Owners of small and medium pools want a clean floor without pushing a pole or trailing a mains lead. They need a cordless robotic pool cleaner for flat floors. It is lowered in, works by itself, turns back at walls, and is brought up without anyone entering the water. The owner empties it by hand, without tools. Children may be nearby, so the pump's moving parts must be out of reach.

The maker is a pool-equipment firm with its own moulding, sheet-metal, machining, welding, extrusion, electronics and tank-test departments. Regular suppliers provide castings, rubber, textiles, springs, motors, batteries and standard hardware. It wants a product that its assembly line can build and leak-test in stages.

| Need | Target or limit |
|---|---|
| Volume | 30,000 a year |
| Floor cleaned per charge | 40 m² |
| Running time | 1.5 h |
| Electrical rating | 7.4 V nominal, 18 W |
| Charging | within 8 h, from a 12 V adaptor with a 5.5 × 2.1 mm plug |
| Water | chlorinated, 5 to 35 °C, outdoors, 2 m deep |
| Protection of electrics | IP68 |
| Debris held | 3.5 L |
| Finest grains held back | 0.3 mm |
| Largest pieces taken in | 8 mm |
| Size, loose fittings folded away | 480 × 480 × 350 mm |
| Dry mass | 4.5 kg at most |
| Draining after lifting | within 30 s |
| Reach to moving pump parts | none for a 12 mm test finger |
| Careless push by hand | 30 N on anything that stands out |

**Design reasoning**

## What the water and the owner ask

Out of the water the robot carries about 4 L of water in its tray besides its own mass: (3.7 + 4.1) × 9.81 = 77 N. I take 80 N, and 160 N for a jerk. At 2 m the outside pressure is 20 kPa. The robot must also stay down: four steel bars of 50 × 30 × 16 mm weigh 0.75 kg and add 6.5 N under water.

## One motor, or three

| Choice | Taken | Alternative | Why it loses |
|---|---|---|---|
| Drive | the pump's own jet | two geared wheel motors | two more shaft seals at 2 m, and a controller that must sense walls |
| Turning back | pump head that swings round | fixed jets fore and aft with a changeover valve | needs an actuator and a wall sensor |
| Battery | in the turning head | in the tray | the head always turns the same way, so a cable would wind up |
| Head's bearing | ball bearing | plain acetal ring | 6 kPa over a 55 mm opening is 14 N; 0.2 × 14 × 29 = 81 mNm, but a loaded filter leaves only 33 |

The nozzle is 18 mm high and has about 550 mm² free. At 71 L/min the jet leaves at 2.15 m/s and pushes with 1.18 kg/s × 2.15 = 2.5 N. Drag on a front of about 0.07 m² balances that near 0.27 m/s. The neck is 120 mm wide, so 1.5 h sweeps 0.27 × 0.12 × 5,400 = 175 m², over four times the floor.

## Knowing the wall without a sensor

The nozzle stands 25 mm off the head's axis, so the jet also turns the head. A buoyant paddle on the head is laid back by drag while the robot travels, and its heel then bears on a stop on the cover. At a wall the drag ends, the paddle rises, and the heel clears the stop by nearly 2 mm. The head swings on to the other stop, by 176° and 184° in turn. The front wheel sets by hand in five notches, up to 20° each way, to curve the path.

| Axis | Needed | Available |
|---|---|---|
| Impeller | 28 mNm, 34 at most | 35 mNm rated |
| Head | 12 friction + 17 paddle drag = 29 mNm | 63 mNm clean, 33 with a loaded filter |
| Paddle, rising | 0.9 mNm | 2.8 mNm |

These torques are estimates for the tank. With a loaded filter the head has only 4 mNm to spare, and the motor comes within 1 mNm of its rating. If either falls short, the nozzle must stand further out or the motor be stronger.

## Keeping dirt in and letting water out

Water enters a flared mouth, lifts a rubber flap and passes up through a domed mesh of 0.25 mm. The tray's room holds about 4 L below the foot of the dome, which adds 1.7 L. A clogged filter is lifted by 0.006 MPa × 95,000 mm² = 570 N, so nine posts and many ribs of the cover hold its flange down. When the robot is lifted, flaps under meshed gratings at both ends of the dirt room drop open.

Two latches carry the tray: 40 N each when hanging, 80 N in a jerk. Their hooks bear the load, and a springy tongue only keeps them shut.

## A dry room with one moving shaft

Motor, pack and board share a pan and a clear bell. The bell's 2.5 mm O-ring lies in a 2 mm groove, a squeeze of 20 %. The shaft is the only moving part that passes the wall, through two greased lip seals in an aluminium flange. The charging socket and two water electrodes pass the bell in fixed seals. The flange's neck dips into the pump's water and carries away about 5 W. I expect the motor some 20 K above the pool.

The switch works a reed through the bell by a magnet, so it needs no hole. Motor, pack, socket, seals, head bearing and screws are bought. The 6810 bearing has acetal rings and glass balls, since it runs in pool water.

All wires stay in the head. Keyed plugs join pack, motor, socket and water electrodes to the board. The cord carries no current.

## Materials and how they are made

At 30,000 a year, about 120 a working day, moulds suit nearly every shaped piece. They ask for draft, even walls near 2.5 mm and thinner ribs.

| Pieces | Material | Process |
|---|---|---|
| Tray, ballast lids, intake plate, catch blocks, latches, hinge caps, fins, spoiler, wing, head housings, pump chamber | ASA, for sunlight | injection moulded |
| Cover, bell, light window | PC, clear or smoked | injection moulded |
| Wheels, forks, steering lever, stops, bearing clamps, slider, ferrule | acetal, for sliding and snapping | injection moulded |
| Paddle, filter frame, float, handle, spool, connector | PP, which floats | injection moulded |
| Impeller, motor mount | PP with 30 % glass | injection moulded |
| Motor pan, magnet carrier | ABS | injection moulded |
| Motor flange | 6061-T6 | turned, hard anodised |
| Ballast | S235 flat bar | sawn, powder coated |
| Paddle axle | stainless 316 | headed |
| Intake flap; drain and sump flaps | EPDM; silicone | die cut; moulded |
| Filter dome; flat meshes | polymer mesh | heat formed; die cut |
| Foam pads | foam | die cut |
| Socket plug | TPE | injection moulded |
| Control board | FR4 | etched and soldered |

## Building and opening it

Flange, seals and motor go into the pan, then mount, pack and board. The bell is plugged in and screwed down, and the unit can be leak-tested before the pump goes on. It is then screwed into the bowl, and paddle and hood follow. The head joins the cover from above and is clamped from below. The tray is fitted separately; filter, cover, latches and cord come last.

The owner opens two latches, takes off the cover and lifts out the filter. A new pack takes 16 screws: four in the retainer, four in the head and eight in the bell. I accept that for a wet wall with few joints.

## Check against the brief

| Target | Verdict |
|---|---|
| 30,000 a year | moulding met: 480 min / 120 = 4 min a shot, and a 2.5 mm wall takes about one; one mould per piece, more cavities for the small repeated ones. Assembly time must be worked out |
| 40 m² | to be tested: 175 m² swept, but the pattern is partly chance |
| 1.5 h | to be tested in water of 5 °C: 5 Ah × 7.4 V / 18 W = 2.1 h new, and 0.8 × 5 × 7.4 / 18 = 1.6 h once the pack has lost a fifth. A pack of 4 Ah in the same size would run only 1.3 h at that age |
| 7.4 V, 18 W | voltage met: two cells in series, two strings. Power to be measured: 7.4 V × 2.3 A = 17 W is an estimate |
| 8 h charge | to be tested: 5 Ah / 0.83 A = 6.0 h, plus the taper |
| Chlorine, 5 to 35 °C | to be tested: acetal ages in chlorine, and a scratched anodised neck would corrode |
| 2 m, IP68 | to be tested on every seal |
| 3.5 L | met: about 4 L in the tray, and more under the dome |
| 0.3 mm grains | to be tested: mesh 0.25 mm, but the flange may gape as much under full suction |
| 8 mm pieces | met: 10 mm under the intake, 12 beside the brush, 20 in the neck |
| Size | met: 436 × 424 × 312 mm, within 480 × 480 × 350 |
| 4.5 kg | to be tested: estimates run from 3.3 to 3.7 kg |
| Drained in 30 s | to be tested: about 15 s expected for the tray when level. It hangs tilted, and one grating alone would take about 30 s: that case must be worked out with the water under the cover, and the gratings enlarged to suit |
| 12 mm finger | met: openings of 8.9 mm at the inlet and 10.6 mm at the nozzle |
| 30 N push | to be tested: the paddle's blade bends aside at about 13 N; fins, spoiler, wing and stops still need their sums |
| Brought up from the edge | open: at 2 m depth, 3 m of cord can leave the handle afloat out of reach in mid-pool. It needs a cord long enough for the handle to stay ashore, or a hook on a pole; neither is in the model yet |

The catch between heel and stop depends on timing, which only a tank can prove. The latch tongue strains about 2 % at each opening, but ASA bears only about 1 % repeatedly. It must become longer or thinner, or the latch acetal, and then needs a life test. A jerk on the cord also passes through the shell's eyes, the head's screws, the plastic bearing and the latches, which need a pull test at 160 N.

design.py (build123d, millimetres) builds the pieces and their assembly, and ends with product, the parts list, where each made piece names the folder of its shop programs. Its other words: bodies: what moves as one, the first standing still; joins: how the copies of a body hold; joints: a tree, each at 0 in the pose drawn; after: joints that move first; holds_by: the pair that keeps a setting, or hand, or load; lifts_off: kept on by its weight, or free to be pulled out; flexible: thin and springy; stops: copies that meet at the end of a range; followers: pushed along until they touch; rolls: how it runs on the floor; cables: drawn only; order: each copy with the way it comes from, and how far; show: about six seconds of the product at work; comes_out: pulls right out; slack: loose by nature, but captive; along: threaded on before the wire is fixed; limbs: a latch, tab or flap that bends as part of its piece; yearly: how many are made in a year; spec: the ratings, loads, sizes and flows of such a product; turn: leaves its place by turning; drives: what moves each axis. Part 1 of 4:

FILE: design.py
"""Cordless jet-driven pool cleaner: tray, filter, cover, turning pump head and retrieval cord."""
import functools
from math import atan2, cos, degrees, hypot, log, radians, sin, sqrt, tan

from build123d import *


# ---- Mouldings and screws
WALL, RIB, DRAFT, RIB_DRAFT, SHUT_OFF_DRAFT = 2.5, 1.8, 1.5, 0.6, 3
SCREW_D, SCREW_HEAD_D, SCREW_HEAD_H, SHORT_SCREW, LONG_SCREW, CATCH_SCREW = 2.9, 5.5, 2.4, 9.5, 13, 19  # ISO 7049 ST2.9
PILOT_D, CLEAR_D, BOSS_D, PIN_GRIP = 2.4, 3.4, 7, 0.1
WELD_LIP_W, WELD_LIP_H, GATE_ROOM = 1, 1.2, 0.5

# ---- Plan of tray and cover; the nose points to +x, the head turns about x = y = 0
NOSE_X, NOSE_HALF, TAIL_X, TAIL_HALF = 222, 58, -200, 76
SIDE_X, SIDE_Y, SIDE_TURN, SIDE_AHEAD, SIDE_BEHIND, CORNER_R = -11, 208, 4, 63, 67, 22
SIDE_FRONT = (SIDE_X + SIDE_AHEAD * cos(radians(SIDE_TURN)), SIDE_Y - SIDE_AHEAD * sin(radians(SIDE_TURN)))
SIDE_BACK = (SIDE_X - SIDE_BEHIND * cos(radians(SIDE_TURN)), SIDE_Y + SIDE_BEHIND * sin(radians(SIDE_TURN)))
HALF_PLAN = [(NOSE_X, NOSE_HALF), SIDE_FRONT, SIDE_BACK, (TAIL_X, TAIL_HALF)]
PLAN = HALF_PLAN + [(x, -y) for x, y in reversed(HALF_PLAN)]
NOSE_EDGES, SIDE_EDGES, TAIL_EDGES, BACK_EDGE = (0, 6), (1, 5), (2, 4), 3
SIDES = [Location((SIDE_X, -SIDE_Y, 0), (0, 0, SIDE_TURN)), Location((SIDE_X, SIDE_Y, 0), (0, 0, 180 - SIDE_TURN))]

# ---- Tray
FLOOR_Z, RIM_Z, SEAT_Z = 11, 74, 58
BILGE = [(0.5, 47), (10, 19), (27, FLOOR_Z)]  # inward from the rim, height
KEEL = [(115, 0), (137, 22, 16), (156, 29, 22), (196, 23, 60), (240, 29), (240, 0)]
SCOOP = [(76, 215), (73, 151, 10), (121, 88, 12), (172, 80, 12), (204, 100), (204, 215)]
SCOOP_MOUTH = [(44, 215), (44, 149), (74.5, 149, 10), *SCOOP[2:]]
SCOOP_ARCH = [(45, -4), (81, 41.5, 25), (172, 51, 20), (200, 24), (200, -4)]
SCOOP_ROOF_AT, SCOOP_TILT = (128, 128, 44), 4
CHIN_Z, CHIN_STEP, CHIN_FROM_X = 38, 3, 165
BUMPER_HALF, BUMPER_OUT, BUMPER_Z, BUMPER_TOP_Z, BUMPER_SLOTS = 29, 7, 56, 70, (-19.5, -6.5, 6.5, 19.5)
ENDS = [(NOSE_X, 1), (TAIL_X, -1)]
POCKET_HALF, POCKET_DEEP = 38, 27
BULKHEAD_X, BULKHEAD_HALF = 112, 104
SEAT_IN, SEAT_T, SEAT_TO_X = 7.6, 1.6, 85  # a wall inside the tray's own, on which the filter lies all round
WALL_RIBS = {0: (0.15, 0.32, 0.5, 0.68, 0.85), 2: (0.2, 0.5, 0.8), 3: (0.25, 0.75), 4: (0.2, 0.5, 0.8), 6: (0.15, 0.32, 0.5, 0.68, 0.85), 7: (0.25, 0.75)}
DRAIN_AT, DRAIN_TURN, DRAIN_L, DRAIN_W, DRAIN_T = (121.5, 119), 41, 66, 20, 1.2
DRAIN_SLOTS, DRAIN_PEGS, DRAIN_PEG_IN, DRAIN_PEG_D = (-25, -15, -5, 5, 15, 25), (-22, 0, 22), 6.5, 3
NOSE_DRAIN = Location((115.3, 0, FLOOR_Z), (0, 0, 90))
# The dirt room's 4.1 L run out through mesh at either end, whichever way the robot hangs: in about 15 s when it is level.
SUMPS = [Location((-158, 0, FLOOR_Z), (0, 0, -90)), Location((90, 0, FLOOR_Z), (0, 0, 90))]
SUMP_L, SUMP_W, SUMP_PEGS, SUMP_PEG_IN = 96, 28, (-39, -13, 13, 39), 10.5
SUMP_SLOTS, SUMP_PITCH, SUMP_SLOT, SUMP_SLOT_Y = 8, 11, (9, 15), -3.5
BALLAST_L, BALLAST_W, BALLAST_H, BALLAST_PLAY, BALLAST_ROOM = 50, 30, 16, 0.8, 17.2  # flat bar to EN 10058 is up to 30.9 x 16.7 when coated
WELD_BEAD_W, WELD_BEAD_H = 1, 0.5  # it melts down as the lid is welded
BALLASTS = [Location((148, y, 36)) for y in (-44, 44)] + [Location((-124, y, 17), (0, 0, 90)) for y in (-31, 31)]

# ---- Intake
INTAKE_X, INTAKE_L, INTAKE_W, INTAKE_R, INTAKE_RIM_Z, INTAKE_FLOOR_Z = -18, 120, 216, 10, 23, 10
INTAKE_SCREWS = [(INTAKE_X + i * (INTAKE_L / 2 + 0.5), j * (INTAKE_W / 2 + 0.5)) for i in (-1, 1) for j in (-1, 1)]
NECK_X, NECK_L, NECK_W, NECK_Z, MOUTH_L, BRIDGE_ROOM = -8, 20, 120, 36, 42, 13
FLAP_L, FLAP_W, FLAP_T, FLAP_TAB_X, FLAP_TAB_Y, FLAP_TAB_W, FLAP_SPIGOT_D, FLAP_HOLE_D = 36, 140, 1.5, -38, 38, 14, 5.4, 5.6
# The brush stands in the middle of the mouth, so that half of the mouth runs ahead of it either way. Its soft bristles are 1 longer than the gap, and drag with about 0.2 N.
BRUSH_L, BRUSH_W, BRUSH_BACK_H, BRUSH_TOP_Z, BRUSH_ROOF, BRISTLE_L, BRISTLE_T = 140, 5, 6, 16, 2, 11, 1.5
BRUSH_CLIP = [(-4, -6), (0, -6), (0, 2.1), (0.8, 2.6), (0.8, 3), (-0.4, 5), (-1.4, 5), (-1.4, -4.5), (-4, -4.5)]  # outward from the brush's end, height

# ---- Wheels
WHEEL_X, WHEEL_D, WHEEL_W, WHEEL_PIN_D, WHEEL_PIN_L = 198, 50, 19, 4, 32  # each wheel's pin is shut in by the walls of its well
WELL_X, WELL_HALF, WELL_Z = 168, 17, 56
STUB_D, STUB_FLATS, STUB_Z, TRACK_Z, FORK_DISC_D, FORK_CHEEK = 10, 7, 64, 61, 30, 3
DETENT_R, DETENT_STEP, DETENT_FLANK, STEER_RANGE, LEVER_T, LEVER_W = 26, 10, 32, 20, 1.8, 7
STEER_STOP_FROM, STEER_STOP_TO, STEER_STOP_T, STEER_STOP_Z = 13, 21, 2.6, 65
ROLLER_D, ROLLER_W, ROLLER_PIN_D, ROLLER_PIN_L, ROLLER_ROOF_Z, ROLLER_FORK_Z = 28, 7, 3, 12, 30, 39
OUTRIGGER_LIFT = 1.5  # the side wheels only catch a lean, so that the front wheel keeps its load and steers
ROLLERS = [Pos(52, y, OUTRIGGER_LIFT) for y in (-158, 158)]
ROLLERS += [Pos(-165, y, 0) for y in (-58, 58)]

# ---- Latch and catch, in the frame of a side: x along it, y inward
HINGE_Y, HINGE_Z, KNUCKLE_R, LATCH_STUB_D, LATCH_HALF, LATCH_OPEN = 19, 100, 6, 5, 37, 155
LATCH_FACE = [(HINGE_Y + 2, HINGE_Z + KNUCKLE_R + 0.1), (17, HINGE_Z + KNUCKLE_R, 1), (12.7, 101.5, 1), (0.5, 71, 20), (-0.5, 61, 10), (1, 54)]
LATCH_BACK = [(3.6, 54), (2.3, 61, 7), (3.3, 70.5, 17), (15, 100), (18.2, 103.3), (HINGE_Y + 2, 103.4)]
ARROW = [(85, -8, 0.8), (85, 8, 0.8), (74.5, 0, 0.8)]
HOOK = [(2, 54), (10, 54.2, 1), (10, 57.3, 0.5), (2, 59.4)]
LIP = [(15, 56.1), (5.5, 58.6, 0.5), (5.5, 60.8), (15, 61.1)]
RAMP, RAMP_X = [(5.5, 60), (5.5, 60.8), (11, 67.8), (POCKET_DEEP + 1, 68.5), (POCKET_DEEP + 1, 60)], 30  # it turns a shut latch aside as the cover comes down
HORN_FROM, ARCH_Z = 24, 64
TONGUE_Z, TONGUE_HALF, TONGUE_T, TONGUE_END, BARB, RIDGE_Y = ARCH_Z - 0.2, 11, 2, 25.4, 2.2, 18.7  # the barb catches 2 deep, and lets go with about 12 N
# Two springy arms stop the latch at the cover's wall. Their pips lie in grooves when it is shut, and spring out past the cover's edge to hold it open from 60 deg on.
ARM_Z, ARM_H, ARM_T, ARM_END, PIP_Y, PIP_D, PIP_H = 77.6, 6, 2, 27, 24.2, 4.8, 1.7
PIP_GROOVE = [(LATCH_HALF, PIP_Y - 2.6), (POCKET_HALF + 0.9, PIP_Y - 0.7), (POCKET_HALF + 0.9, PIP_Y + 0.7), (LATCH_HALF, PIP_Y + 2.6)]
CATCH_LEDGE_Z, CATCH_TOP_Z, CATCH_STEP_Y, CATCH_SCREW_X, CATCH_SCREW_Z = 52, 61.3, 14.5, 29, 43
CATCH_GRIP, CATCH_HOLE_D = SEAT_IN + SEAT_T + 0.2, 3.9  # the screws pass the seat and the pocket's wall
DISH_AT, DISH_R, CATCH_SLOT_X, CATCH_SLOT_Z = (0, -15, 54), 27, 17, 25
SHELF_Z, SHELF_HALF, SHELF_FROM, SHELF_TO, SHELF_STRIP_Z = 108, 45, 14, 43, 115
CLIP_X, CLIP_Y, CLIP_Z, CLIP_ROOM = 28, 36, 96, 3.2

# ---- Filter
DOME_R, DOME_HALF, DOME_AXIS_Z, FRAME_T, MESH_T = 108, 184, 10, 2, 0.4
FRAME_RIB_W, FRAME_RIBS_Y, FRAME_RING_R, FRAME_PEG_Z, FRAME_BAND = 7, (-128, -72, 72, 128), 52, 129.3, 5
FRAME_FRONT, FRAME_PLAY = [(BULKHEAD_X + 5, 98), (77, 152), (80, 215), (-220, 215)], 1.4  # the flange passes its seat by 3 all round
HUMP_X, HUMP_R, HUMP_HALF = -168, 13, 50
VENTS, VENT_W, VENT_FROM, VENT_TO = (-33, -11, 11, 33), 17, 20, 52

# ---- Cover
SKIRT_Z, FACET_LEAN, CROWN_Z, CROWN_R = 82, 13, 135.5, 800
SHOULDER, CREASE, TAIL_SLOPE = [(0.4, 76), (14, 108)], [(6, 108), (16, 117)], [(2, 89), (24, 112)]
COLLAR_D, COLLAR_Z, COLLAR_FOOT_Z, COLLAR_BEAD_R, COLLAR_SCREW_R = 82, 138, 129.5, 58, 37.4
CUP_D, CUP_DEEP = 8.2, 7
FIN_SCREWS, SPOILER_SCREWS = [(122, -64), (122, 64), (178, -20), (178, 20)], [(-116, -20), (-116, 20), (-162, -20), (-162, 20)]
HOLD_POSTS = [(106, 0)] + [(x, side * y) for x, y in ((101, 64), (77, 124), (-77, 124), (-104, 42)) for side in (-1, 1)]  # round the foot of the filter's dome
POCKET_RIBS = (-36, 0, 36)  # along the wall behind each latch
GUIDE_W, GUIDE_EDGE = 11.5, [(RIM_Z, WALL + 0.4), (68, 3.3), (SEAT_Z, 8)]  # height, inward from the rim: the ribs' chamfered feet find the tray from 4.5 aside
BLEEDS, BLEED_D = [(208, 55), (98, 131), (43, 165), (-64, 190)], 2  # they let the air out as the robot sinks
GRILLE_AT, GRILLE_STEP, GRILLE_RIBS, GRILLE_RIB = (32, 45), (-3.2, 6.7), 7, (14, 2)  # along a tail edge and inward from it
STOP_X, STOP_Y, STOP_Z, STOP_T, STOP_WEB, SOCKET_Z = 9.8, 125, 128.5, 10, 3.6, 113
STOP_SHAPE = [(-4.6, STOP_Z), (6.8, STOP_Z), (6.8, 142, 8), (3.5, 154, 1.6), (-3.5, 154, 1.6), (-5.8, 143, 8)]
STOP_TAIL = [(5.5, STOP_Z), (17, STOP_Z), (17, 132), (9, 137, 10), (4.5, 147)]
PRONG_FROM, PRONG_TO, PRONG_T, PRONG_W, PRONG_BARB = -4.4, 6.6, 2, 8, 0.6
STOPS_APART = 176  # the head halts a little short of half a turn
STOPS = [Rot(0, 0, turn) * Pos(STOP_X, -STOP_Y, 0) for turn in (0, STOPS_APART)]

# ---- Fins and spoiler
FIN_PITCH, FIN_T = 40, 3.8
FIN = [(82, 100), (82, 132), (130, 140.5, 9), (138, 179, 9), (158, 180, 12), (178, 160, 40), (190, 100)]
FIN_PLATE = [(209, 30, 50), (182, 78, 40), (119, 92, 4), (110, 52, 4), (80, 46, 4)]
VANE = [(-92, 90), (-92, 128), (-137, 131, 22), (-147, 200), (-190, 200), (-194, 90)]
SPOILER_PLATE = [(-90, 46, 4), (-122, 56, 6), (-132, 77, 6), (-196, 75, 14)]
POST_FOOT, POST_TOP, POST_FOOT_Z, POST_TOP_Z = (-189, -137, 52, 72), (-172, -149, 53.2, 67), 95, 185
GUSSET = [(-194, 90), (-191, 106), (-179, 122), (-160, 122), (-160, 90)]
WING_AT, WING_RISE, WING_R, WING_T = (-138, 0, 182), 4, 175, 3
WING = [(-143, 30, 120), (-147, 68, 4), (-187, 72, 16), (-194, 30, 80)]

# ---- Head: bowl, shell and cap
SEAM_Z, HEAD_R, BOWL_Z, BOWL_FLAT_R = 157, 84, 139, 66
BOWL = [(BOWL_FLAT_R, BOWL_Z, 6), (83, 150, 9), (HEAD_R - 0.05, SEAM_Z - 1.6), (HEAD_R, SEAM_Z)]  # with a land for the gate
BOWL_ROOM = [(65, BOWL_Z + WALL, 4), (80.7, 151.4, 6.5), (81.4, SEAM_Z), (81.45, SEAM_Z + 3)]
SHELL = [(HEAD_R + 0.3, SEAM_Z), (84.2, 162), (83.7, 162.4), (83.5, 167.4), (82.9, 167.9), (81, 183, 3), (60, 198)]
SHELL_ROOM = [(81.6, SEAM_Z - 1), (78.6, 181.6, 1), (59, 195.6)]
NECK_AT, NECK_D, NECK_TAPER, NECK_LEAN = (-1, 0, 186), 135, 8.5, 2.5
CAP_TILT = 27.5
CAP_AT = Location((-6.5, 0, 249.5), (0, CAP_TILT, 0))
CAP_HALF, CAP_SUNK = (94, 62, 68), 18.3
FLARE_FOOT, FLARE_HALF = (22, 0, -37.5), (56, 50)
FAIRING, FAIRING_RIDGE = [(80.6, 182), (71, 208)], [(168, -84), (210, 0, 40), (168, 84)]
GUARD_HALF, GUARD_Z, GUARD_SLOTS_X = 42, 206, (-55.5, -61)
BROW_Y, BROW_FLOOR, BROW = 30, ((-69, 30, 12), (-0.42, 0.28, 0.86)), [(-76, 26), (-38, 24, 90), (4, 31), (-38, 29.5, 200)]
WINDOW_X, WINDOW_L, WINDOW_W, WINDOW_SEAT, PIPE_D, PIPE_L = -28, 10, 23, 43, 4, 47
CAP_VENTS, VENT_D = [(6, 0), (-52, -34), (-52, 34)], 2.4
BROW_VENTS, BROW_VENT_D = [(-40, 27), (-26, 27)], 1.6
SHOULDER_VENTS, SHOULDER_VENT_R, SKIRT_VENTS, SKIRT_VENT_Z = (22, 62, 122, 238, 298, 338), 73.5, (60, 122, 238, 300), 169.5
EYE_X, EYE_Y, EYE_Z, EYE_HOLE = -56, 50.5, 271, 4
BOWL_DRAINS, BOWL_DRAIN_R, BOWL_DRAIN_D = (20, 160, 290), 58, 3
EDGE_DRAINS, EDGE_DRAIN_R = (57, 123, 237, 303), 76
HEAD_SCREW_R, HEAD_SCREW_ANGLES, HEAD_SCREW_Z = 72, (45, 135, 225, 315), 154
# The head turns on a ball bearing 6810 of acetal and glass, which runs in water. With 6 kPa of suction on a loaded filter it takes about 12 mNm.
JOURNAL_D, BEARING_D, BEARING_H, JOURNAL_Z, INNER_LAND_D, OUTER_LAND_D, LIP_GAP = 50, 65, 7, 128.5, 54, 61, 0.5
BEARING_PLAY, CRUSH_RIBS, CRUSH_D, CLAMP_GAP = 0.25, 6, 1.6, 0.3  # crush ribs centre each ring in its moulded seat, and the screws squeeze it across a gap
BEARING_TOP_Z, SWIVEL_RING_Z, THROAT_D, RETAINER_SCREW_R = JOURNAL_Z + BEARING_H, JOURNAL_Z - 2, 30, 20

# ---- Paddle, drawn upright about its shaft
PADDLE_X, PADDLE_TILT, PADDLE_SWING, HUB_D, HUB_FROM, HUB_TO, HUB_BOSS_D, HUB_BOSS_R = 6, 48, 55, 19, -90.3, -112, 26, 90
BLADE = [(-91.5, 0), (-94, 40, 60), (-88, 72, 100), (-70, 126, 20), (-71, 150, 14), (-109, 148, 50), (-148, 116, 28), (-145, 52, 20), (-128, 36, 15), (-126, -1), (-111, -1), (-111, 0)]
BLADE_T, BLADE_R, HEEL_L, HEEL_FROM, HEEL_TO = 2.6, 600, 14, -115, -126  # the thin blade bends aside under 13 N, which spares lug and boss
COLLAR_T, HUB_COLLAR_D, BULK_Y, BOSS_END_Y = 2.4, 23, -69.7, -86.5
# Drag lays the paddle back with 20 mNm. At a wall, buoyancy and the stop's push on the heel raise it with 2.8 mNm, against 0.9 of friction on the axle.
AXLE_D, AXLE_L, AXLE_HEAD_D, AXLE_HEAD_H, AXLE_KNURL, AXLE_GRIP, AXLE_PLAY, AXLE_Y = 6, 40, 9, 2, 16, 0.1, 0.3, -69.2  # pressed to the floor of its seat, it leaves 0.8 of end float
LUG_FROM_R, LUG_TO_R, LUG_HALF, LUG_L = 7.6, 10.4, 22, 4  # it swings in a window of the shell's boss, and laid back it rests on the bowl's

# ---- Pump and dry housing
# 71 L/min through 550 mm2 is a jet of 2.15 m/s and 2.5 N; 25 off the axis it turns the head with 63 mNm, against 17 of the paddle's drag. A loaded filter leaves 33.
ROOF_Z, PAN_Z, VOLUTE_WALL, NOZZLE_X, NOZZLE_Y, NOZZLE_W, NOZZLE_Z, NOZZLE_SLOTS = 165, 167, 2, -86, -25, 34, 147, 3
NOZZLE_FROM, NOZZLE_TO = NOZZLE_Y - NOZZLE_W / 2, NOZZLE_Y + NOZZLE_W / 2
VOLUTE = [(NOZZLE_X - 4, NOZZLE_FROM), (36, NOZZLE_FROM, 38), (33, 29, 30), (-24, 27, 22), (-24, NOZZLE_TO, 1), (NOZZLE_X - 4, NOZZLE_TO)]
IMPELLER_D, IMPELLER_Z, IMPELLER_TOP_Z, IMPELLER_HUB_Z, IMPELLER_HUB_D, IMPELLER_DISC_T = 36, 142.5, 159, 151, 8, 2
IMPELLER_VANES, VANE_FROM_R, VANE_ANGLE, VANE_T = 5, 10, 22, 1.5  # with 6 for the seals they take 28 mNm and 2 A at 71 L/min, and 34 mNm at most as the filter loads
PAN_R, PAN_FLANGE_Z, JOINT_Z, FLANGE_R, BELL_SCREW_R, BELL_SCREWS = 52, 174.5, 178, 59.5, 63, 8
PAN_SCREW_R, PAN_SCREW_ANGLES, CHAMBER_SCREW_R, CHAMBER_SCREW_ANGLES = 71, (0, 120, 240), 22, (90, 240)
KEY_FROM, KEY_TO, KEY_W = 58.2, 62, 4  # the bell goes on in one position only
O_RING_BORE, O_RING_D, GROOVE_W, GROOVE_DEEP = 108, 2.5, 3.5, 2
SEAL_D, SEAL_H, SEAL_Z, SHAFT_WAY_D = 10, 4, 169.5, 5
# The motor stands on an aluminium flange, whose neck holds the seals and dips into the pump's water: at about 4 K/W its 5 W keep the can some 20 K over the pool.
SINK_D, SINK_PILOT_D, SINK_NECK_D, SINK_Z, SINK_END_Z, SINK_CHAMFER, SINK_PLAY = 41, 36, 17.8, 178, 161, 0.5, 0.2
NECK_RING_BORE, NECK_RING_D, NECK_GROOVE_D, NECK_GROOVE_W, NECK_RING_Z, GLAND_Z = 15, 1.5, 15.6, 2.1, 170.5, 175
BELL_Z, BELL_EDGE, BELL_FLANGE_T, BELL_FLAT_X, BELL_FLAT_Z, BELL_DRAFT = 264, 11, 3, -51.5, 190, 1
BELL_STEP, BELL_STEP_Z = (-70, -26, -60, 7), 256  # it lets magnet and light pipe come near the board
BELL_FACET, BELL_FACET_AT = [(-54, 242), (-46, 262)], 66  # inward and height, and its angle each side of the nose: the bell's shoulder keeps clear of the cap
MOTOR_Z, MOTOR_D, MOTOR_L, MOTOR_BOSS_D, MOTOR_BOSS_H, MOTOR_SCREW_X = 182.5, 35.8, 50, 13, 4.5, 12.5  # 540 can
SHAFT_D, SHAFT_FLAT, SHAFT_FLAT_Z, SHAFT_END_Z = 3.175, 1.1, 157.5, 145.5
E_CLIP_GROOVE, E_CLIP_D, E_CLIP_T = 2.3, 6, 0.6  # DIN 6799
MOUNT = [(41.4, 22, 3), (30.5, 39.2, 2), (-20, 39.2, 8), (-41, 18, 8)]
MOUNT_SCREWS, BOARD_SCREWS = [(-9, -32), (-9, 32), (-35, 0)], [(-26, -23), (-26, 23), (7, -29), (7, 29)]
PACK_X, PACK_T, PACK_W, PACK_H, CRADLE_H, PAD_T, PAD_FREE = 29.8, 19, 74, 68, 22, 3.4, 5  # four 18650 cells
BOARD_Z, BOARD_T, BOARD = 248, 1.6, [(14, 36), (-21, 36), (-37, 20)]
PLUGS = {"Pack plug": (-3.5, -1, 3, "VH"), "Motor plug": (-3.5, 1, 2, "VH"), "Charger plug": (-14.6, -1, 2, "XH"), "Sensor plug": (-14.6, 1, 2, "XH")}  # x, side, ways and series
PLUG_SERIES = {"XH": (2.5, 27.3, 13, 6, 3), "VH": (3.96, 24.5, 18, 8.5, 10)}  # JST, side entry: pitch, the pins' y, length, height and amperes
PLUG_HOLES = {"XH": 1, "VH": 1.7}
PLUG_BEHIND, LED_X, REED_AT = 2, -33.5, (-27.5, -8.5)  # the lamps lie under the light pipe
SOCKET_AT_Z, SOCKET_D, SOCKET_H, ELECTRODE_Y, ELECTRODE_Z, PLUG_D, PLUG_LONG, PLUG_OUT = 222, 12, 5, 10, 199, 15, 13.4, 1.5
BELL_HOLES = [(0, SOCKET_AT_Z, 8.2), (-ELECTRODE_Y, ELECTRODE_Z, 3.2), (ELECTRODE_Y, ELECTRODE_Z, 3.2)]  # y, z and diameter
TAB_L, TAB_W, TAB_T, STRAP_W, STRAP_T, STRAP_RISE, ANCHOR_Y, ANCHOR_D, ANCHOR_X = 10, 12, 2.4, 3, 1.2, 15, -14.5, 3, -63.6  # the socket plug's grip and tether
SWITCH_X, SWITCH_Z, SWITCH_TOP_Z, SWITCH_TRAVEL, SWITCH_NECK = -53, 303, 311.5, 12, (5.6, 9.6)
# On, the magnet stands over one end of the reed, and gives it 3 to 4 mT; off, as drawn, it stands 12 aside and gives under 0.9. The reed pulls in at 1.5 to 2 and drops out at 1 or more.
MAGNET_X, MAGNET_Z, MAGNET_D, MAGNET_H = -33.5, 258.2, 8, 3
MAGNET_AT = (MAGNET_X - SWITCH_X, REED_AT[1] - SWITCH_TRAVEL / 2)  # seen from the slider
FRICTION_T, FRICTION_GAP, CARRIER_Z = 2, 1.35, 296  # the squeezed foam holds the slider with about 4 N
FRICTION_Z = SWITCH_Z - WALL - FRICTION_GAP

# ---- Retrieval cord
CORD_D, BRIDLE_D, SLEEVE_D, BRIDLE_EYE_D = 4, 2.5, 7, 5
CONNECTOR_AT, CONNECTOR_D, CONNECTOR_UP, CONNECTOR_DOWN, KNURL_H, KNURL_RIBS = (-124, 0, 372), 31, 44, 27, 9, 30
# A quarter turn of the knurled ring takes the cord off: its two claws wedge under those of the bottom's spigot, and click over a pip.
RING_BORE, SPIGOT_D, SPIGOT_L, CLAW_W, CLAW_Z, CLAW_RAMP, CLAW_PLAY, CLAW_PIP_AT = 27, 24, 6, 12, 2.6, 3, 0.2, 123
CONNECTOR_WALL, FERRULE_D, FERRULE_FLANGE_D = 2.2, 7, 12
FLOAT_AT, FLOAT_WAY, FLOAT_D, FLOAT_WALL = (-257, -138, 287), (0.23, 0.44, 0.87), 48, 2
HANDLE_FOOT, HANDLE_TURN, HANDLE_LEAN, HANDLE_T, HANDLE_BALL_D, HANDLE_BALL_Z = (-351, -255, 0), 14, 5, 4, 44, 38
HANDLE = [(42, 0, 2), (51, 16, 2), (8, 98, 2)]
HANDLE_HOLE = [(-31, 17, 1), (31, 17, 1), (0, 76, 1)]
SPOOL_D, SPOOL_BARREL_D, SPOOL_L = 56, 24, 40


# ---------------------------------------------------------------- sketches and features that the pieces share
def outline(points, inset=0.0, radius=0.0):
    """A closed outline through (x, y) or (x, y, corner radius), moved inward by inset."""
    area = sum(a[0] * b[1] - a[1] * b[0] for a, b in zip(points, points[1:] + points[:1]))
    points = points if area > 0 else points[::-1]
    corners = []
    for before, here, after in zip(points[-1:] + points[:-1], points, points[1:] + points[:1]):
        p = Vector(*here[:2])
        a, b = (p - Vector(*before[:2])).normalized(), (Vector(*after[:2]) - p).normalized()
        turn, halving = atan2(a.cross(b).Z, a.dot(b)), Vector(-a.Y - b.Y, a.X + b.X).normalized()
        p, r, hand = p + halving * (inset / cos(turn / 2)), here[2] if len(here) > 2 else radius, 1 if turn > 0 else -1
        r = r and max(r - hand * inset, 0.3)
        run = r * tan(abs(turn) / 2)
        corners.append((p - a * run, p + halving * hand * r * (1 / cos(turn / 2) - 1), p + b * run) if r else (p,))
    edges = []
    for here, after in zip(corners, corners[1:] + corners[:1]):
        edges += [Edge.make_three_point_arc(*here)] if len(here) > 1 else []
        edges.append(Edge.make_line(here[-1], after[0]))
    return Wire(edges)


def stepped(points, levels, radius=0.0, plane=Plane.XY):
    """A loft of one outline through (height, inset) levels."""
    return Solid.make_loft([plane * (Pos(0, 0, z) * outline(points, inset, radius)) for z, inset in levels], ruled=True)


def drafted(points, z0, z1, inset=0.0, draft=DRAFT, radius=0.0, plane=Plane.XY):
    """An extrusion that narrows from z0 toward z1."""
    return stepped(points, [(z0, inset), (z1, inset + abs(z1 - z0) * tan(radians(draft)))], radius, plane)


def prism(points, z0, z1, inset=0.0, radius=0.0, plane=Plane.XY):
    return Solid.extrude(plane * (Pos(0, 0, z0) * Face(outline(points, inset, radius))), plane.z_dir * (z1 - z0))


def turned(points, axis=Axis.Z):
    """A revolve of an (r, z) outline."""
    return Solid.revolve(Plane.XZ * Face(outline(points)), 360, axis)


def peg(x, y, d, z0, z1, draft=RIB_DRAFT, plane=Plane.XY):
    """A round boss or hole, d across at z0, that narrows toward z1."""
    at = Plane(plane.from_local_coords((x, y, z0)), x_dir=plane.x_dir, z_dir=plane.z_dir * (1 if z1 > z0 else -1))
    length = abs(z1 - z0)
    return Solid.make_cone(d / 2, d / 2 - length * tan(radians(draft)), length, at) if draft else Solid.make_cylinder(d / 2, length, at)


def bore(x, y, d, z0, z1, plane=Plane.XY):
    return peg(x, y, d, z0, z1, 0, plane)


def pilot(x, y, mouth, floor, plane=Plane.XY):
    """The cored hole for a tapping screw."""
    return peg(x, y, PILOT_D, mouth, floor, RIB_DRAFT, plane)


def ball(r, at=(0, 0, 0), pole=(0, 0, 1)):
    return Solid.make_sphere(r, Plane(at, z_dir=pole))


def weld_lip(r, way=1):
    """A tongue round a bore of radius r, which centres two halves for welding."""
    return turned([(r, 0), (r + WELD_LIP_W, 0), (r + WELD_LIP_W - 0.1, way * WELD_LIP_H), (r + 0.1, way * WELD_LIP_H)])


def weld_rebate(r):
    return turned([(r - 1, 0), (r + WELD_LIP_W + 0.1, 0), (r + WELD_LIP_W, WELD_LIP_H + 0.1), (r - 1, WELD_LIP_H + 0.1)])


def half_round(side, gap=0.0):
    """Like halves carry the lip on one side of their seam and the rebate on the other."""
    return drafted(handed(rect(-40, 40, gap, 40), side), 0, -side * 3, draft=SHUT_OFF_DRAFT)


def beyond(point, normal, inset=0.0):
    """All that lies outside a plane, which is moved inward by inset."""
    return prism(rect(-900, 900, -900, 900), -inset, 900, plane=Plane(point, z_dir=normal))


def facet(low, high, inset):
    """What a slanted face through two (inward, height) points takes off, in the frame of an edge of the plan."""
    return beyond((0, *low), (0, low[1] - high[1], high[0] - low[0]), inset)


def rect(x0, x1, y0, y1):
    return [(x0, y0), (x1, y0), (x1, y1), (x0, y1)]


def centred(length, width, x=0, y=0):
    return rect(x - length / 2, x + length / 2, y - width / 2, y + width / 2)


def both(half):
    """An outline from its half at +y."""
    return half + [(p[0], -p[1], *p[2:]) for p in reversed(half)]


def handed(points, side):
    return [(p[0], side * p[1], *p[2:]) for p in points]


def handed_x(points, way):
    return [(way * p[0], *p[1:]) for p in points]


def polar(r, angle):
    return r * cos(radians(angle)), r * sin(radians(angle))


def on_edge(edge, share=0.5):
    """The frame at a place along an edge of the plan: x along it, y inward."""
    (x0, y0), (x1, y1) = PLAN[edge], PLAN[(edge + 1) % len(PLAN)]
    return Location((x0 + (x1 - x0) * share, y0 + (y1 - y0) * share, 0), (0, 0, degrees(atan2(y1 - y0, x1 - x0))))


def radial(angle):
    """A plane whose z points outward from the head's axis, and whose y is up."""
    return Plane((0, 0, 0), x_dir=(*polar(1, angle + 90), 0), z_dir=(*polar(1, angle), 0))


ALONG_Y = Plane((0, 0, 0), x_dir=(0, 0, 1), z_dir=(0, 1, 0))  # sketch (z, x), run along +y
CUT, KEEP = Mode.SUBTRACT, Mode.INTERSECT


# ---------------------------------------------------------------- tray
def drain_place(side):
    """The frame of a drain flap on the roof of its scoop: x along the flap, y across it."""
    roof = scoop_roof(side)
    x, y = DRAIN_AT[0], side * DRAIN_AT[1]
    z = roof.origin.Z - ((x - roof.origin.X) * roof.z_dir.X + (y - roof.origin.Y) * roof.z_dir.Y) / roof.z_dir.Z
    along = Vector(*polar(-side, -side * DRAIN_TURN))
    return Location(Plane((x, y, z), x_dir=along - roof.z_dir * along.dot(roof.z_dir), z_dir=roof.z_dir))


def drain_slots(place):
    """Upright, as the mould draws."""
    upright = Location(place.position, (0, 0, degrees(atan2(*reversed(tuple(Plane(place).x_dir)[:2])))))
    slots = [upright * prism(centred(7.5, 7.5, x, -3.5), -4, 6, radius=1.5) for x in DRAIN_SLOTS]
    return slots + peg_holes(place, DRAIN_PEGS, DRAIN_PEG_IN)


def peg_holes(place, pegs, inward):
    middles = [(place * Pos(x, inward, WALL / 2)).position for x in pegs]
    return [bore(at.X, at.Y, DRAIN_PEG_D + 0.4, at.Z - 3, at.Z + 3) for at in middles]


def sump_mesh_outline():
    return [(*p, 2) for p in centred(SUMP_SLOTS * SUMP_PITCH + 3, SUMP_SLOT[1] + 5, 0, SUMP_SLOT_Y)]


def scoop_roof(side):
    lean = polar(-sin(radians(SCOOP_TILT)), -side * DRAIN_TURN)
    return Plane((SCOOP_ROOF_AT[0], side * SCOOP_ROOF_AT[1], SCOOP_ROOF_AT[2]), z_dir=(*lean, cos(radians(SCOOP_TILT))))


@functools.cache
def tray_body(inset):
    """The tray's outside (inset 0) or its room (inset WALL)."""
    with BuildPart() as body:
        add(stepped(PLAN, [(RIM_Z, inset), (FLOOR_Z + inset, inset + (RIM_Z - FLOOR_Z - inset) * tan(radians(DRAFT)))], CORNER_R))
        for edge in (*SIDE_EDGES, *TAIL_EDGES, BACK_EDGE):
            add([on_edge(edge) * facet(low, high, inset) for high, low in zip(BILGE, BILGE[1:])], mode=CUT)
        add(prism(KEEL, -250, 250, -inset, plane=Plane.XZ), mode=CUT)
        for side in (-1, 1):
            roof = scoop_roof(side)
            arch = prism(SCOOP_ARCH, -250, 250, -inset, plane=Plane.XZ) - beyond(roof.origin, roof.z_dir, -inset)
            add(drafted(handed(SCOOP_MOUTH, side), 0, SEAT_Z, -inset, 1) & arch, mode=CUT)
        for edge in NOSE_EDGES:
            chin = on_edge(edge) * drafted(rect(-150, 150, -20, CHIN_STEP + 2), 0, CHIN_Z + inset, -inset)
            add(chin - beyond((CHIN_FROM_X, 0, 0), (-1, 0, 0)), mode=CUT)
        add([side * drafted(rect(-POCKET_HALF, POCKET_HALF, -20, POCKET_DEEP), RIM_Z + 1, 0, -inset, -RIB_DRAFT) for side in SIDES], mode=CUT)
        add(drafted(rect(WELL_X, NOSE_X + 30, -WELL_HALF - 0.6, WELL_HALF + 0.6), 0, WELL_Z + inset, -inset, 1, 8), mode=CUT)
        for place in ROLLERS:
            add(place * drafted(centred(ROLLER_D + 4, ROLLER_W + 2.4), 0, ROLLER_ROOF_Z + inset, -inset, RIB_DRAFT, 2), mode=CUT)
            add(place * drafted(centred(10.2 + 2 * GATE_ROOM, ROLLER_PIN_L + 1.2), 0, ROLLER_FORK_Z + inset, -inset, RIB_DRAFT), mode=CUT)
    return body.part


def within_seat(inset, draft):
    """The plan without the latch pockets, moved inward by inset at the seat; it widens downward by draft."""
    plan = drafted(PLAN, SEAT_Z, FLOOR_Z, inset, -draft, CORNER_R)
    return plan - [side * drafted(rect(-POCKET_HALF, POCKET_HALF, -20, POCKET_DEEP), SEAT_Z, FLOOR_Z, -inset, draft) for side in SIDES]


def catch_holes():
    middles = [(side * Pos(x, POCKET_DEEP + CATCH_GRIP / 2, CATCH_SCREW_Z)).position for side in SIDES for x in (-CATCH_SCREW_X, CATCH_SCREW_X)]
    return [bore(at.Z, at.X, CATCH_HOLE_D, at.Y - CATCH_GRIP / 2 - 1, at.Y + CATCH_GRIP / 2 + 1, ALONG_Y) for at in middles]


def over_bumper(x, way):  # its top slopes up to the rim, so that the mould can part on it
    return beyond((x, 0, RIM_Z), (way * (RIM_Z - BUMPER_TOP_Z), 0, BUMPER_OUT))


def bumper_slots():
    return [drafted(centred(3.4, 9.5, x + way * 2.5, y), BUMPER_Z - 1, RIM_Z + 1, draft=RIB_DRAFT, radius=1) for x, way in ENDS for y in BUMPER_SLOTS]


def make_tray():
    with BuildPart() as fittings:  # all that stands in the room
        add(within_seat(SEAT_IN, RIB_DRAFT) - within_seat(SEAT_IN + SEAT_T, -RIB_DRAFT))
        add(beyond((SEAT_TO_X, 0, 0), (1, 0, 0)), mode=CUT)
        for x in (-CATCH_SCREW_X, CATCH_SCREW_X):  # ribs carry each catch screw's pull from the seat to the pocket
            add([side * drafted(centred(1.9, SEAT_IN, x + dx, POCKET_DEEP + SEAT_IN / 2 + 1), FLOOR_Z, CATCH_SCREW_Z + 5, draft=RIB_DRAFT) for side in SIDES for dx in (-3.6, 3.6)])
        add(drafted(rect(BULKHEAD_X - 0.5, BULKHEAD_X + 2.3, -BULKHEAD_HALF, BULKHEAD_HALF), FLOOR_Z, SEAT_Z, draft=RIB_DRAFT))
        for side in (-1, 1):  # walls part the drains from the dirt, and end at the bulkhead, so that the nose drains too
            add(drafted(handed(SCOOP, side), 0, SEAT_Z, -WALL, 1) & drafted(rect(0, BULKHEAD_X + 2.3, -250, 250), FLOOR_Z, SEAT_Z, draft=RIB_DRAFT))
            add(drafted(handed(SCOOP, side), SEAT_Z + 1, FLOOR_Z, 0.3, RIB_DRAFT), mode=CUT)
        for place in BALLASTS:
            deep = FLOOR_Z - place.position.Z
            add(place * drafted(centred(BALLAST_L, BALLAST_W), BALLAST_ROOM, deep, -BALLAST_PLAY - RIB, -RIB_DRAFT, 0.5))
            add([place * drafted(centred(20, BALLAST_W, x), BALLAST_ROOM, deep, -BALLAST_PLAY, RIB_DRAFT) for x in (-15, 15)], mode=CUT)
            add(place * drafted(centred(BALLAST_L, BALLAST_W), BALLAST_ROOM, 0, -BALLAST_PLAY, RIB_DRAFT), mode=CUT)
            add(place * drafted(centred(6, BALLAST_W), 1, deep, -0.2, RIB_DRAFT), mode=CUT)
        add(drafted(centred(INTAKE_L, INTAKE_W, INTAKE_X), INTAKE_RIM_Z, FLOOR_Z, -2, -RIB_DRAFT, INTAKE_R))
        add([peg(x, y, BOSS_D, INTAKE_RIM_Z, FLOOR_Z, -RIB_DRAFT) for x, y in INTAKE_SCREWS])
        add(tray_body(WALL / 2), mode=KEEP)
    with BuildPart() as tray:
        add(tray_body(0))
        for x, way in ENDS:
            add(drafted(centred(BUMPER_OUT + 6, 2 * BUMPER_HALF, x + way * (BUMPER_OUT / 2 - 3)), RIM_Z, BUMPER_Z + 1, radius=3) - over_bumper(x, way))
        add(bumper_slots(), mode=CUT)
        add(tray_body(WALL), mode=CUT)
        add(fittings.part)
        add(bore(WHEEL_X, 0, STUB_D + 5, WELL_Z + 1, TRACK_Z))
        for step in range(-STEER_RANGE - DETENT_STEP // 2, STEER_RANGE + DETENT_STEP, DETENT_STEP):  # teeth between the steering's notches
            add(Location((WHEEL_X, 0, 0), (0, 0, step)) * drafted(centred(6.6, 3.7, -DETENT_R, 0), WELL_Z + WALL - 0.1, TRACK_Z, draft=DETENT_FLANK))
        for side in (-1, 1):  # the lever's arm meets a post at each end of the steering
            post = handed(rect(-STEER_STOP_TO, -STEER_STOP_FROM, LEVER_W / 2, LEVER_W / 2 + STEER_STOP_T), side)
            add(Location((WHEEL_X, 0, 0), (0, 0, -side * STEER_RANGE)) * drafted(post, WELL_Z + WALL - 0.1, STEER_STOP_Z, draft=RIB_DRAFT))
        add(bore(WHEEL_X, 0, STUB_D + 0.4, WELL_Z - 1, TRACK_Z + 1), mode=CUT)
        add(drafted(centred(INTAKE_L, INTAKE_W, INTAKE_X), INTAKE_RIM_Z + 1, FLOOR_Z - 1, 0, RIB_DRAFT, INTAKE_R), mode=CUT)
        add([pilot(x, y, INTAKE_RIM_Z, FLOOR_Z + 2.5) for x, y in INTAKE_SCREWS], mode=CUT)
        add([place * bore(0, 0, CLEAR_D, ROLLER_FORK_Z - 1, ROLLER_FORK_Z + 4) for place in ROLLERS], mode=CUT)
        add(catch_holes(), mode=CUT)
        for place in (drain_place(-1), drain_place(1), NOSE_DRAIN):
            add(drain_slots(place), mode=CUT)
        for place in SUMPS:
            add([place * prism(centred(*SUMP_SLOT, (k - (SUMP_SLOTS - 1) / 2) * SUMP_PITCH, SUMP_SLOT_Y), -1, WALL, radius=1.5) for k in range(SUMP_SLOTS)], mode=CUT)
            add([place * prism(sump_mesh_outline(), WALL - MESH_T, WALL + 1, -0.2), *peg_holes(place, SUMP_PEGS, SUMP_PEG_IN)], mode=CUT)
    return tray.part


def make_ballast():
    with BuildPart() as ballast:
        Box(BALLAST_L, BALLAST_W, BALLAST_H, align=(Align.CENTER, Align.CENTER, Align.MIN))
    return ballast.part


def make_ballast_lid():
    pocket, rim = centred(BALLAST_L, BALLAST_W), -BALLAST_PLAY - RIB / 2
    with BuildPart() as lid:
        add(drafted(pocket, -2.5, 2, -BALLAST_PLAY - RIB - 1.8, radius=0.5))
        add(drafted(pocket, -3, 0, -BALLAST_PLAY - RIB - 0.3, radius=0.5), mode=CUT)
        add(drafted(pocket, 0, -WELD_BEAD_H, rim - WELD_BEAD_W / 2, 35, 0.5) - drafted(pocket, 0, -WELD_BEAD_H, rim + WELD_BEAD_W / 2, -35, 0.5))
        add([drafted(centred(1.2, 10, x), 0, BALLAST_H - BALLAST_ROOM - WELD_BEAD_H, draft=12) for x in (-15, 15)])  # crush ribs that keep the bar from rattling
    return lid.part


def pegged_flap(length, width, pegs, inward):
    with BuildPart() as flap:
        add(prism(centred(length, width), -DRAIN_T, 0, radius=4))
        r = DRAIN_PEG_D / 2
        with Locations(*[(x, inward, 0) for x in pegs]):  # pull-through pegs
            add(turned([(0, 0), (r, 0), (r, WALL), (r + 0.7, WALL), (r + 0.7, WALL + 0.5), (r - 0.6, WALL + 3.5), (0, WALL + 3.5)]))
    return flap.part


def make_drain_flap():
    return pegged_flap(DRAIN_L, DRAIN_W, DRAIN_PEGS, DRAIN_PEG_IN)


def make_sump_flap():
    return pegged_flap(SUMP_L, SUMP_W, SUMP_PEGS, SUMP_PEG_IN)


def make_sump_mesh():
    with BuildPart() as mesh:
        add(prism(sump_mesh_outline(), 0, MESH_T))
    return mesh.part


def intake_neck(grown):
    """It flares from the flap's seat to the mouth."""
    ends = [(NECK_Z, centred(NECK_L, NECK_W, NECK_X)), (INTAKE_FLOOR_Z, centred(MOUTH_L, NECK_W + 1, NECK_X))]
    return Solid.make_loft([Pos(0, 0, z) * outline(points, -grown, 1.5) for z, points in ends], ruled=True)


def over_bridge(length, draft=SHUT_OFF_DRAFT):
    """The middle of the neck, which widens upward from the brush's bridge."""
    rise = (NECK_Z - INTAKE_FLOOR_Z) * tan(radians(draft))
    ends = [(INTAKE_FLOOR_Z, centred(BRIDGE_ROOM, length - 0.6, NECK_X)), (NECK_Z, centred(BRIDGE_ROOM + 2 * rise, length, NECK_X))]
    return Solid.make_loft([Pos(0, 0, z) * outline(points) for z, points in ends], ruled=True)


def brush_slot():
    """A channel for the brush's back, with a window at each end for its clip."""
    channel = drafted(centred(BRUSH_W, BRUSH_L, NECK_X), INTAKE_FLOOR_Z, BRUSH_TOP_Z + BRUSH_ROOF, -0.25, RIB_DRAFT)
    return channel - drafted(centred(2 * BRUSH_W, BRUSH_L - 6, NECK_X), BRUSH_TOP_Z + BRUSH_ROOF, BRUSH_TOP_Z, draft=SHUT_OFF_DRAFT)


def make_intake_plate():
    opening = centred(INTAKE_L, INTAKE_W, INTAKE_X)
    with BuildPart() as plate:
        add(drafted(opening, INTAKE_RIM_Z, INTAKE_FLOOR_Z, 0.4, 1, INTAKE_R))
        add(prism(opening, INTAKE_RIM_Z, INTAKE_RIM_Z + WALL, -3, INTAKE_R))
        add([bore(x, y, 11, INTAKE_RIM_Z, INTAKE_RIM_Z + WALL) for x, y in INTAKE_SCREWS])
        add(drafted(opening, INTAKE_RIM_Z + WALL, INTAKE_FLOOR_Z + WALL, 2.7, 1, INTAKE_R), mode=CUT)
        add(intake_neck(2.3))
        add([*(intake_neck(0) - over_bridge(2 * NECK_W)).solids(), over_bridge(NECK_W)], mode=CUT)
        add(drafted(centred(BRUSH_W, BRUSH_L, NECK_X), INTAKE_FLOOR_Z, BRUSH_TOP_Z + BRUSH_ROOF, -2.4))
        add(brush_slot(), mode=CUT)
        for y in (-FLAP_TAB_Y, FLAP_TAB_Y):
            add(peg(FLAP_TAB_X, y, 8, NECK_Z, INTAKE_FLOOR_Z + 1, -RIB_DRAFT))
            add(bore(FLAP_TAB_X, y, FLAP_SPIGOT_D, NECK_Z, NECK_Z + FLAP_T - 0.2))
            add(pilot(FLAP_TAB_X, y, NECK_Z + FLAP_T, NECK_Z - 9), mode=CUT)
            add(peg(FLAP_TAB_X, y, 4.6, INTAKE_FLOOR_Z, NECK_Z - 11), mode=CUT)
        add([bore(x, y, CLEAR_D, INTAKE_RIM_Z, INTAKE_RIM_Z + WALL) for x, y in INTAKE_SCREWS], mode=CUT)
    return plate.part


def flap_outline():
    back, front, tip, half = NECK_X - FLAP_L / 2, NECK_X + FLAP_L / 2, FLAP_TAB_X - FLAP_TAB_W / 2, FLAP_TAB_W / 2
    tab = [(back, FLAP_TAB_Y + half, 3), (tip, FLAP_TAB_Y + half, 6), (tip, FLAP_TAB_Y - half, 6), (back, FLAP_TAB_Y - half, 3)]
    return both([(front, FLAP_W / 2, 9), (back, FLAP_W / 2, 9), *tab])


def make_intake_flap():
    with BuildPart() as flap:
        add(prism(flap_outline(), 0, FLAP_T))
        with Locations((FLAP_TAB_X, -FLAP_TAB_Y), (FLAP_TAB_X, FLAP_TAB_Y)):
            Hole(FLAP_HOLE_D / 2)
    return flap.part


def make_brush():
    with BuildPart() as brush:
        add(prism(centred(BRUSH_W, BRUSH_L - 6), -BRUSH_BACK_H, 0))
        add([prism([(side * (BRUSH_L / 2 + y), z) for y, z in BRUSH_CLIP], -BRUSH_W / 2, BRUSH_W / 2, plane=Plane.YZ) for side in (-1, 1)])
    return brush.part


def make_bristles():
    lean, half = sqrt(BRISTLE_L**2 - (BRUSH_TOP_Z - BRUSH_BACK_H) ** 2), BRISTLE_T / 2
    with BuildPart() as bristles:
        with BuildSketch(Plane.XZ):
            Polygon((-half - lean, -BRUSH_TOP_Z), (half - lean, -BRUSH_TOP_Z), (half, -BRUSH_BACK_H), (-half, -BRUSH_BACK_H), align=None)
        extrude(amount=NECK_W / 2, both=True)
    return bristles.part


# ---------------------------------------------------------------- wheels
def make_wheel_half():
    r, w, pin = WHEEL_D / 2, WHEEL_W / 2, WHEEL_PIN_D / 2 + 0.15
    with BuildPart() as half:
        with BuildSketch(Plane.XZ):
            with BuildLine():
                ThreePointArc((r, 0), (r - 2.8, w - 3.4), (r - 9.5, w - 0.5))
                Polyline((r - 9.5, w - 0.5), (5, w - 0.5), (4.5, w), (pin, w), (pin + 0.1, 0), (pin + 2, 0), (pin + 2.2, w - 2.7), (r - 9.5, w - 2.7))
                ThreePointArc((r - 9.5, w - 2.7), (r - 4.4, w - 4.9), (r - 2.2, 0))
                Line((r - 2.2, 0), (r, 0))
            make_face()
        revolve(axis=Axis.Z)
        add(weld_lip(r - 2.2, -1) & half_round(1, 0.3))
        add(weld_rebate(r - 2.2) & half_round(-1), mode=CUT)
    return half.part


def fork_holes(d, z, reach):
    return [bore(z, 0, d - PIN_GRIP, side * 2, side * reach, ALONG_Y) for side in (-1, 1)]


def make_steering_fork():
    under, gap = WELL_Z - 3, WHEEL_W / 2 + 0.3
    with BuildPart() as fork:
        add(bore(0, 0, FORK_DISC_D, under, WELL_Z))
        add([drafted(handed(rect(-6.5, 6.5, gap - 0.3, gap + FORK_CHEEK + 0.5), side), under, WHEEL_D / 2 - 6, draft=RIB_DRAFT) for side in (-1, 1)])
        add(peg(0, 0, STUB_D, WELL_Z, STUB_Z))
        add([prism(handed(rect(-6, 6, STUB_FLATS / 2, 6), side), TRACK_Z + 0.2, STUB_Z) for side in (-1, 1)], mode=CUT)
        add(pilot(0, 0, STUB_Z, WELL_Z - 1), mode=CUT)
        add(fork_holes(WHEEL_PIN_D, WHEEL_D / 2, 20), mode=CUT)
    return fork.part

def make_steering_lever():
    low = TRACK_Z + 0.2
    with BuildPart() as lever:
        add(peg(0, 0, STUB_D + 5, low, STUB_Z + 2))
        add(prism(rect(-DETENT_R - 4, -5, -LEVER_W / 2, LEVER_W / 2), low, low + LEVER_T, radius=2))
        add(drafted(centred(4.6, 4, -DETENT_R), low, low - 1.4, draft=DETENT_FLANK))  # the tooth
        add(bore(0, 0, STUB_D + 0.1, low, STUB_Z) & prism(centred(20, STUB_FLATS + 0.1), low, STUB_Z), mode=CUT)
        add(bore(0, 0, CLEAR_D, low, STUB_Z + 2), mode=CUT)
    return lever.part


def make_roller():
    r, w, pin = ROLLER_D / 2, ROLLER_W / 2, ROLLER_PIN_D / 2 + 0.15
    with BuildPart() as roller:
        add(turned(both([(r, 0.4), (r - 0.2, w - 0.3, 2.2), (r - 3, w - 0.3), (r - 3.6, 1.6), (4.4, 1.6), (4, w), (pin, w)])))
    return roller.part


def roller_slot():
    return drafted(centred(14, ROLLER_W + 0.8), ROLLER_D / 2 - 5, ROLLER_ROOF_Z - 0.5, draft=RIB_DRAFT)


def roller_fork_ends():
    return drafted(centred(9.9, 20), ROLLER_D / 2 - 5, ROLLER_FORK_Z, draft=SHUT_OFF_DRAFT)


def make_roller_fork():
    under = ROLLER_ROOF_Z - 0.5
    with BuildPart() as fork:
        add(drafted(centred(12, ROLLER_PIN_L + 0.4), ROLLER_D / 2 - 4, under + WALL, draft=RIB_DRAFT))
        add(roller_fork_ends(), mode=KEEP)
        add(roller_slot(), mode=CUT)
        add(peg(0, 0, BOSS_D, under + WALL, ROLLER_FORK_Z))
        add(pilot(0, 0, ROLLER_FORK_Z, under + 1.5), mode=CUT)
        add(fork_holes(ROLLER_PIN_D, ROLLER_D / 2, 10), mode=CUT)
    return fork.part


# ---------------------------------------------------------------- latch and catch
@functools.cache
def catch_body(inset):
    shape = [(POCKET_DEEP + 6, 11.9), (26, 12.6), (*BILGE[1], 5), (-0.7, CATCH_LEDGE_Z - 0.3, 1.5), (CATCH_STEP_Y, CATCH_LEDGE_Z), (CATCH_STEP_Y, CATCH_TOP_Z), (POCKET_DEEP + 6, CATCH_TOP_Z + 0.3)]
    with BuildPart() as body:
        add(prism(shape, -50, 50, inset, plane=Plane.YZ))
        add(drafted(centred(300, 2 * POCKET_HALF - 0.6), POCKET_DEEP + 6, -2, inset, RIB_DRAFT, plane=ALONG_Y), mode=KEEP)
        add(ball(DISH_R + inset, DISH_AT, (1, 0, 0)), mode=CUT)
    return body.part


def ridge_way(start):
    return drafted(rect(CATCH_TOP_Z, TONGUE_Z + 1, -TONGUE_HALF - 0.5, TONGUE_HALF + 0.5), start, POCKET_DEEP + 2, draft=-SHUT_OFF_DRAFT, plane=ALONG_Y)


def make_catch_block():
    with BuildPart() as block:
        add(catch_body(0))
        add(catch_body(2.2), mode=CUT)
        for side in (-1, 1):
            add(prism(LIP, side * HORN_FROM, side * (LATCH_HALF - 1), plane=Plane.YZ) & drafted(centred(300, LATCH_HALF - 1 - HORN_FROM, 0, side * (LATCH_HALF - 1 + HORN_FROM) / 2), 15, 5, 0.01, 1, plane=ALONG_Y))
            add(prism(RAMP, side * RAMP_X - 2, side * RAMP_X + 2, plane=Plane.YZ) & drafted(centred(300, 2, 0, side * RAMP_X), POCKET_DEEP + 1, 5, draft=RIB_DRAFT, plane=ALONG_Y))
            add(peg(CATCH_SCREW_Z, side * CATCH_SCREW_X, BOSS_D, POCKET_DEEP + 1, 0, -RIB_DRAFT, ALONG_Y) & catch_body(1))
            add(pilot(CATCH_SCREW_Z, side * CATCH_SCREW_X, POCKET_DEEP + 1, 6, ALONG_Y), mode=CUT)
            add(drafted(centred(11, 3.6, CATCH_SLOT_Z + 2, side * CATCH_SLOT_X), 0, 20, -0.3, 1, 1.4, ALONG_Y), mode=CUT)
        ridge = [(CATCH_STEP_Y + 0.3, CATCH_TOP_Z - 0.3), (RIDGE_Y - 0.4, TONGUE_Z - 0.2), (RIDGE_Y + 0.4, TONGUE_Z - 0.2), (RIDGE_Y + 3, CATCH_TOP_Z - 0.3)]
        add(prism(ridge, -TONGUE_HALF, TONGUE_HALF, plane=Plane.YZ) & drafted(centred(300, 2 * TONGUE_HALF), RIDGE_Y + 4, CATCH_STEP_Y, draft=1, plane=ALONG_Y))
        add(ridge_way(RIDGE_Y + 2.6), mode=CUT)  # the way behind the ridge
        add(facet((POCKET_DEEP, RIM_Z + 1), (POCKET_DEEP + (RIM_Z + 1) * tan(radians(RIB_DRAFT)), 0), 0), mode=CUT)
    return block.part


def latch_arch():
    return [(-HORN_FROM - 3, 50), (-HORN_FROM + 6, ARCH_Z - 1, 9), (-TONGUE_HALF - 0.5, ARCH_Z), (TONGUE_HALF + 0.5, ARCH_Z), (HORN_FROM - 6, ARCH_Z - 1, 9), (HORN_FROM + 3, 50)]


def nail_slot(grown=0.0):
    return drafted(centred(2.4, 24, 103.4), 10, 15.4 + grown, -0.2 - grown, 2, 0.6, ALONG_Y)


def make_latch():
    barb = RIDGE_Y + 0.5 + BARB
    tongue = [(1.5, TONGUE_Z + 0.2), (barb - BARB, TONGUE_Z), (barb, TONGUE_Z - BARB), (barb + 0.7, TONGUE_Z - BARB), (TONGUE_END, TONGUE_Z + 0.3), (TONGUE_END, TONGUE_Z + TONGUE_T - 0.4), (1.5, TONGUE_Z + TONGUE_T + 0.2)]
    sheet = prism(LATCH_FACE + LATCH_BACK, -LATCH_HALF, LATCH_HALF, plane=Plane.YZ)
    with BuildPart() as latch:
        add(sheet)
        add(prism(latch_arch(), -10, 5, plane=Plane.XZ), mode=CUT)
        for side in (-1, 1):
            add(prism(HOOK, side * (HORN_FROM + 1), side * LATCH_HALF, plane=Plane.YZ) & drafted(centred(300, 2 * (LATCH_HALF - HORN_FROM - 1), 0, side * LATCH_HALF), 1, 16, 0.01, 1, plane=ALONG_Y))
            cheek = [(13.5, 100), (17.5, 105.5), (HINGE_Y + 4, 105.5, 3), (HINGE_Y + 4, 95, 3), (7, 82)]
            add(prism(cheek, side * (LATCH_HALF - 4), side * LATCH_HALF, plane=Plane.YZ) & drafted(centred(300, 6.4, 0, side * LATCH_HALF), 0, 30, draft=1, plane=ALONG_Y))
            arm = drafted(centred(ARM_H + 0.4, 2 * ARM_T + 0.4, ARM_Z, side * LATCH_HALF), 4.6, ARM_END, draft=RIB_DRAFT, plane=ALONG_Y)
            add(arm & prism(centred(2 * LATCH_HALF, 80), 0, HINGE_Z))
            add(peg(PIP_Y, ARM_Z, PIP_D, side * LATCH_HALF, side * (LATCH_HALF + PIP_H), 45, Plane.YZ))
        add([bore(HINGE_Y, HINGE_Z, LATCH_STUB_D - 0.6, side * (LATCH_HALF - 1), side * (SHELF_HALF - 2.6), Plane.YZ) for side in (-1, 1)])
        add(prism(tongue, -TONGUE_HALF, TONGUE_HALF, plane=Plane.YZ) & drafted(centred(300, 2 * TONGUE_HALF), 1, TONGUE_END + 1, 0.01, SHUT_OFF_DRAFT, plane=ALONG_Y))
        add(nail_slot(), mode=CUT)
        add(drafted(ARROW, 0, 7.2, draft=2, plane=ALONG_Y) - Pos(0, 0.5, 0) * sheet, mode=CUT)
    return latch.part


def prong(root, catch):
    """A snap arm: inward from its socket's wall, height."""
    return [(0, root + 1), (0, catch - 0.1), (-PRONG_BARB, catch - 0.1), (-PRONG_BARB, catch - 0.8), (0.6, catch - 5), (PRONG_T - 0.5, catch - 5), (PRONG_T, root + 1)]


def make_hinge_cap():
    half = [(SHELF_HALF - 0.4, SHELF_TO - 0.4, 2), (SHELF_HALF - 0.4, SHELF_FROM + 1, 1), (POCKET_HALF - 0.2, SHELF_FROM + 1, 1), (POCKET_HALF - 0.2, POCKET_DEEP - 1.5, 1)]
    with BuildPart() as cap:
        add(drafted(half + [(-x, y, r) for x, y, r in reversed(half)], SHELF_Z, SHELF_Z + 3.4))
        add(drafted(rect(-POCKET_HALF, POCKET_HALF, SHELF_TO - 3.6, SHELF_TO - 0.6), SHELF_Z + 3, SHELF_STRIP_Z, draft=10, radius=1))
        for side in (-1, 1):
            add(drafted(centred(3.6, LATCH_STUB_D - 0.4, side * (POCKET_HALF + 2.4), HINGE_Y), SHELF_Z, HINGE_Z + LATCH_STUB_D / 2))  # holds the stub down
            clip = prism([(side * (CLIP_X - u), z) for u, z in prong(SHELF_Z, CLIP_Z)], -CLIP_Y - PRONG_W / 2, -CLIP_Y + PRONG_W / 2, plane=Plane.XZ)
            add(clip & drafted(centred(200, PRONG_W, 0, CLIP_Y), SHELF_Z + 1, CLIP_Z - 6, 0.01, RIB_DRAFT))
    return cap.part


# ---------------------------------------------------------------- filter
@functools.cache
def dome(grown, foot=SEAT_Z):
    with BuildPart() as body:
        with BuildSketch(Plane.XY.offset(DOME_AXIS_Z)):
            Ellipse(DOME_R + grown, DOME_HALF + grown)
            split(bisect_by=Plane.YZ)
        revolve(axis=Axis((0, 0, DOME_AXIS_Z), (0, 1, 0)))
        split(bisect_by=Plane.XY.offset(foot))
    return body.part
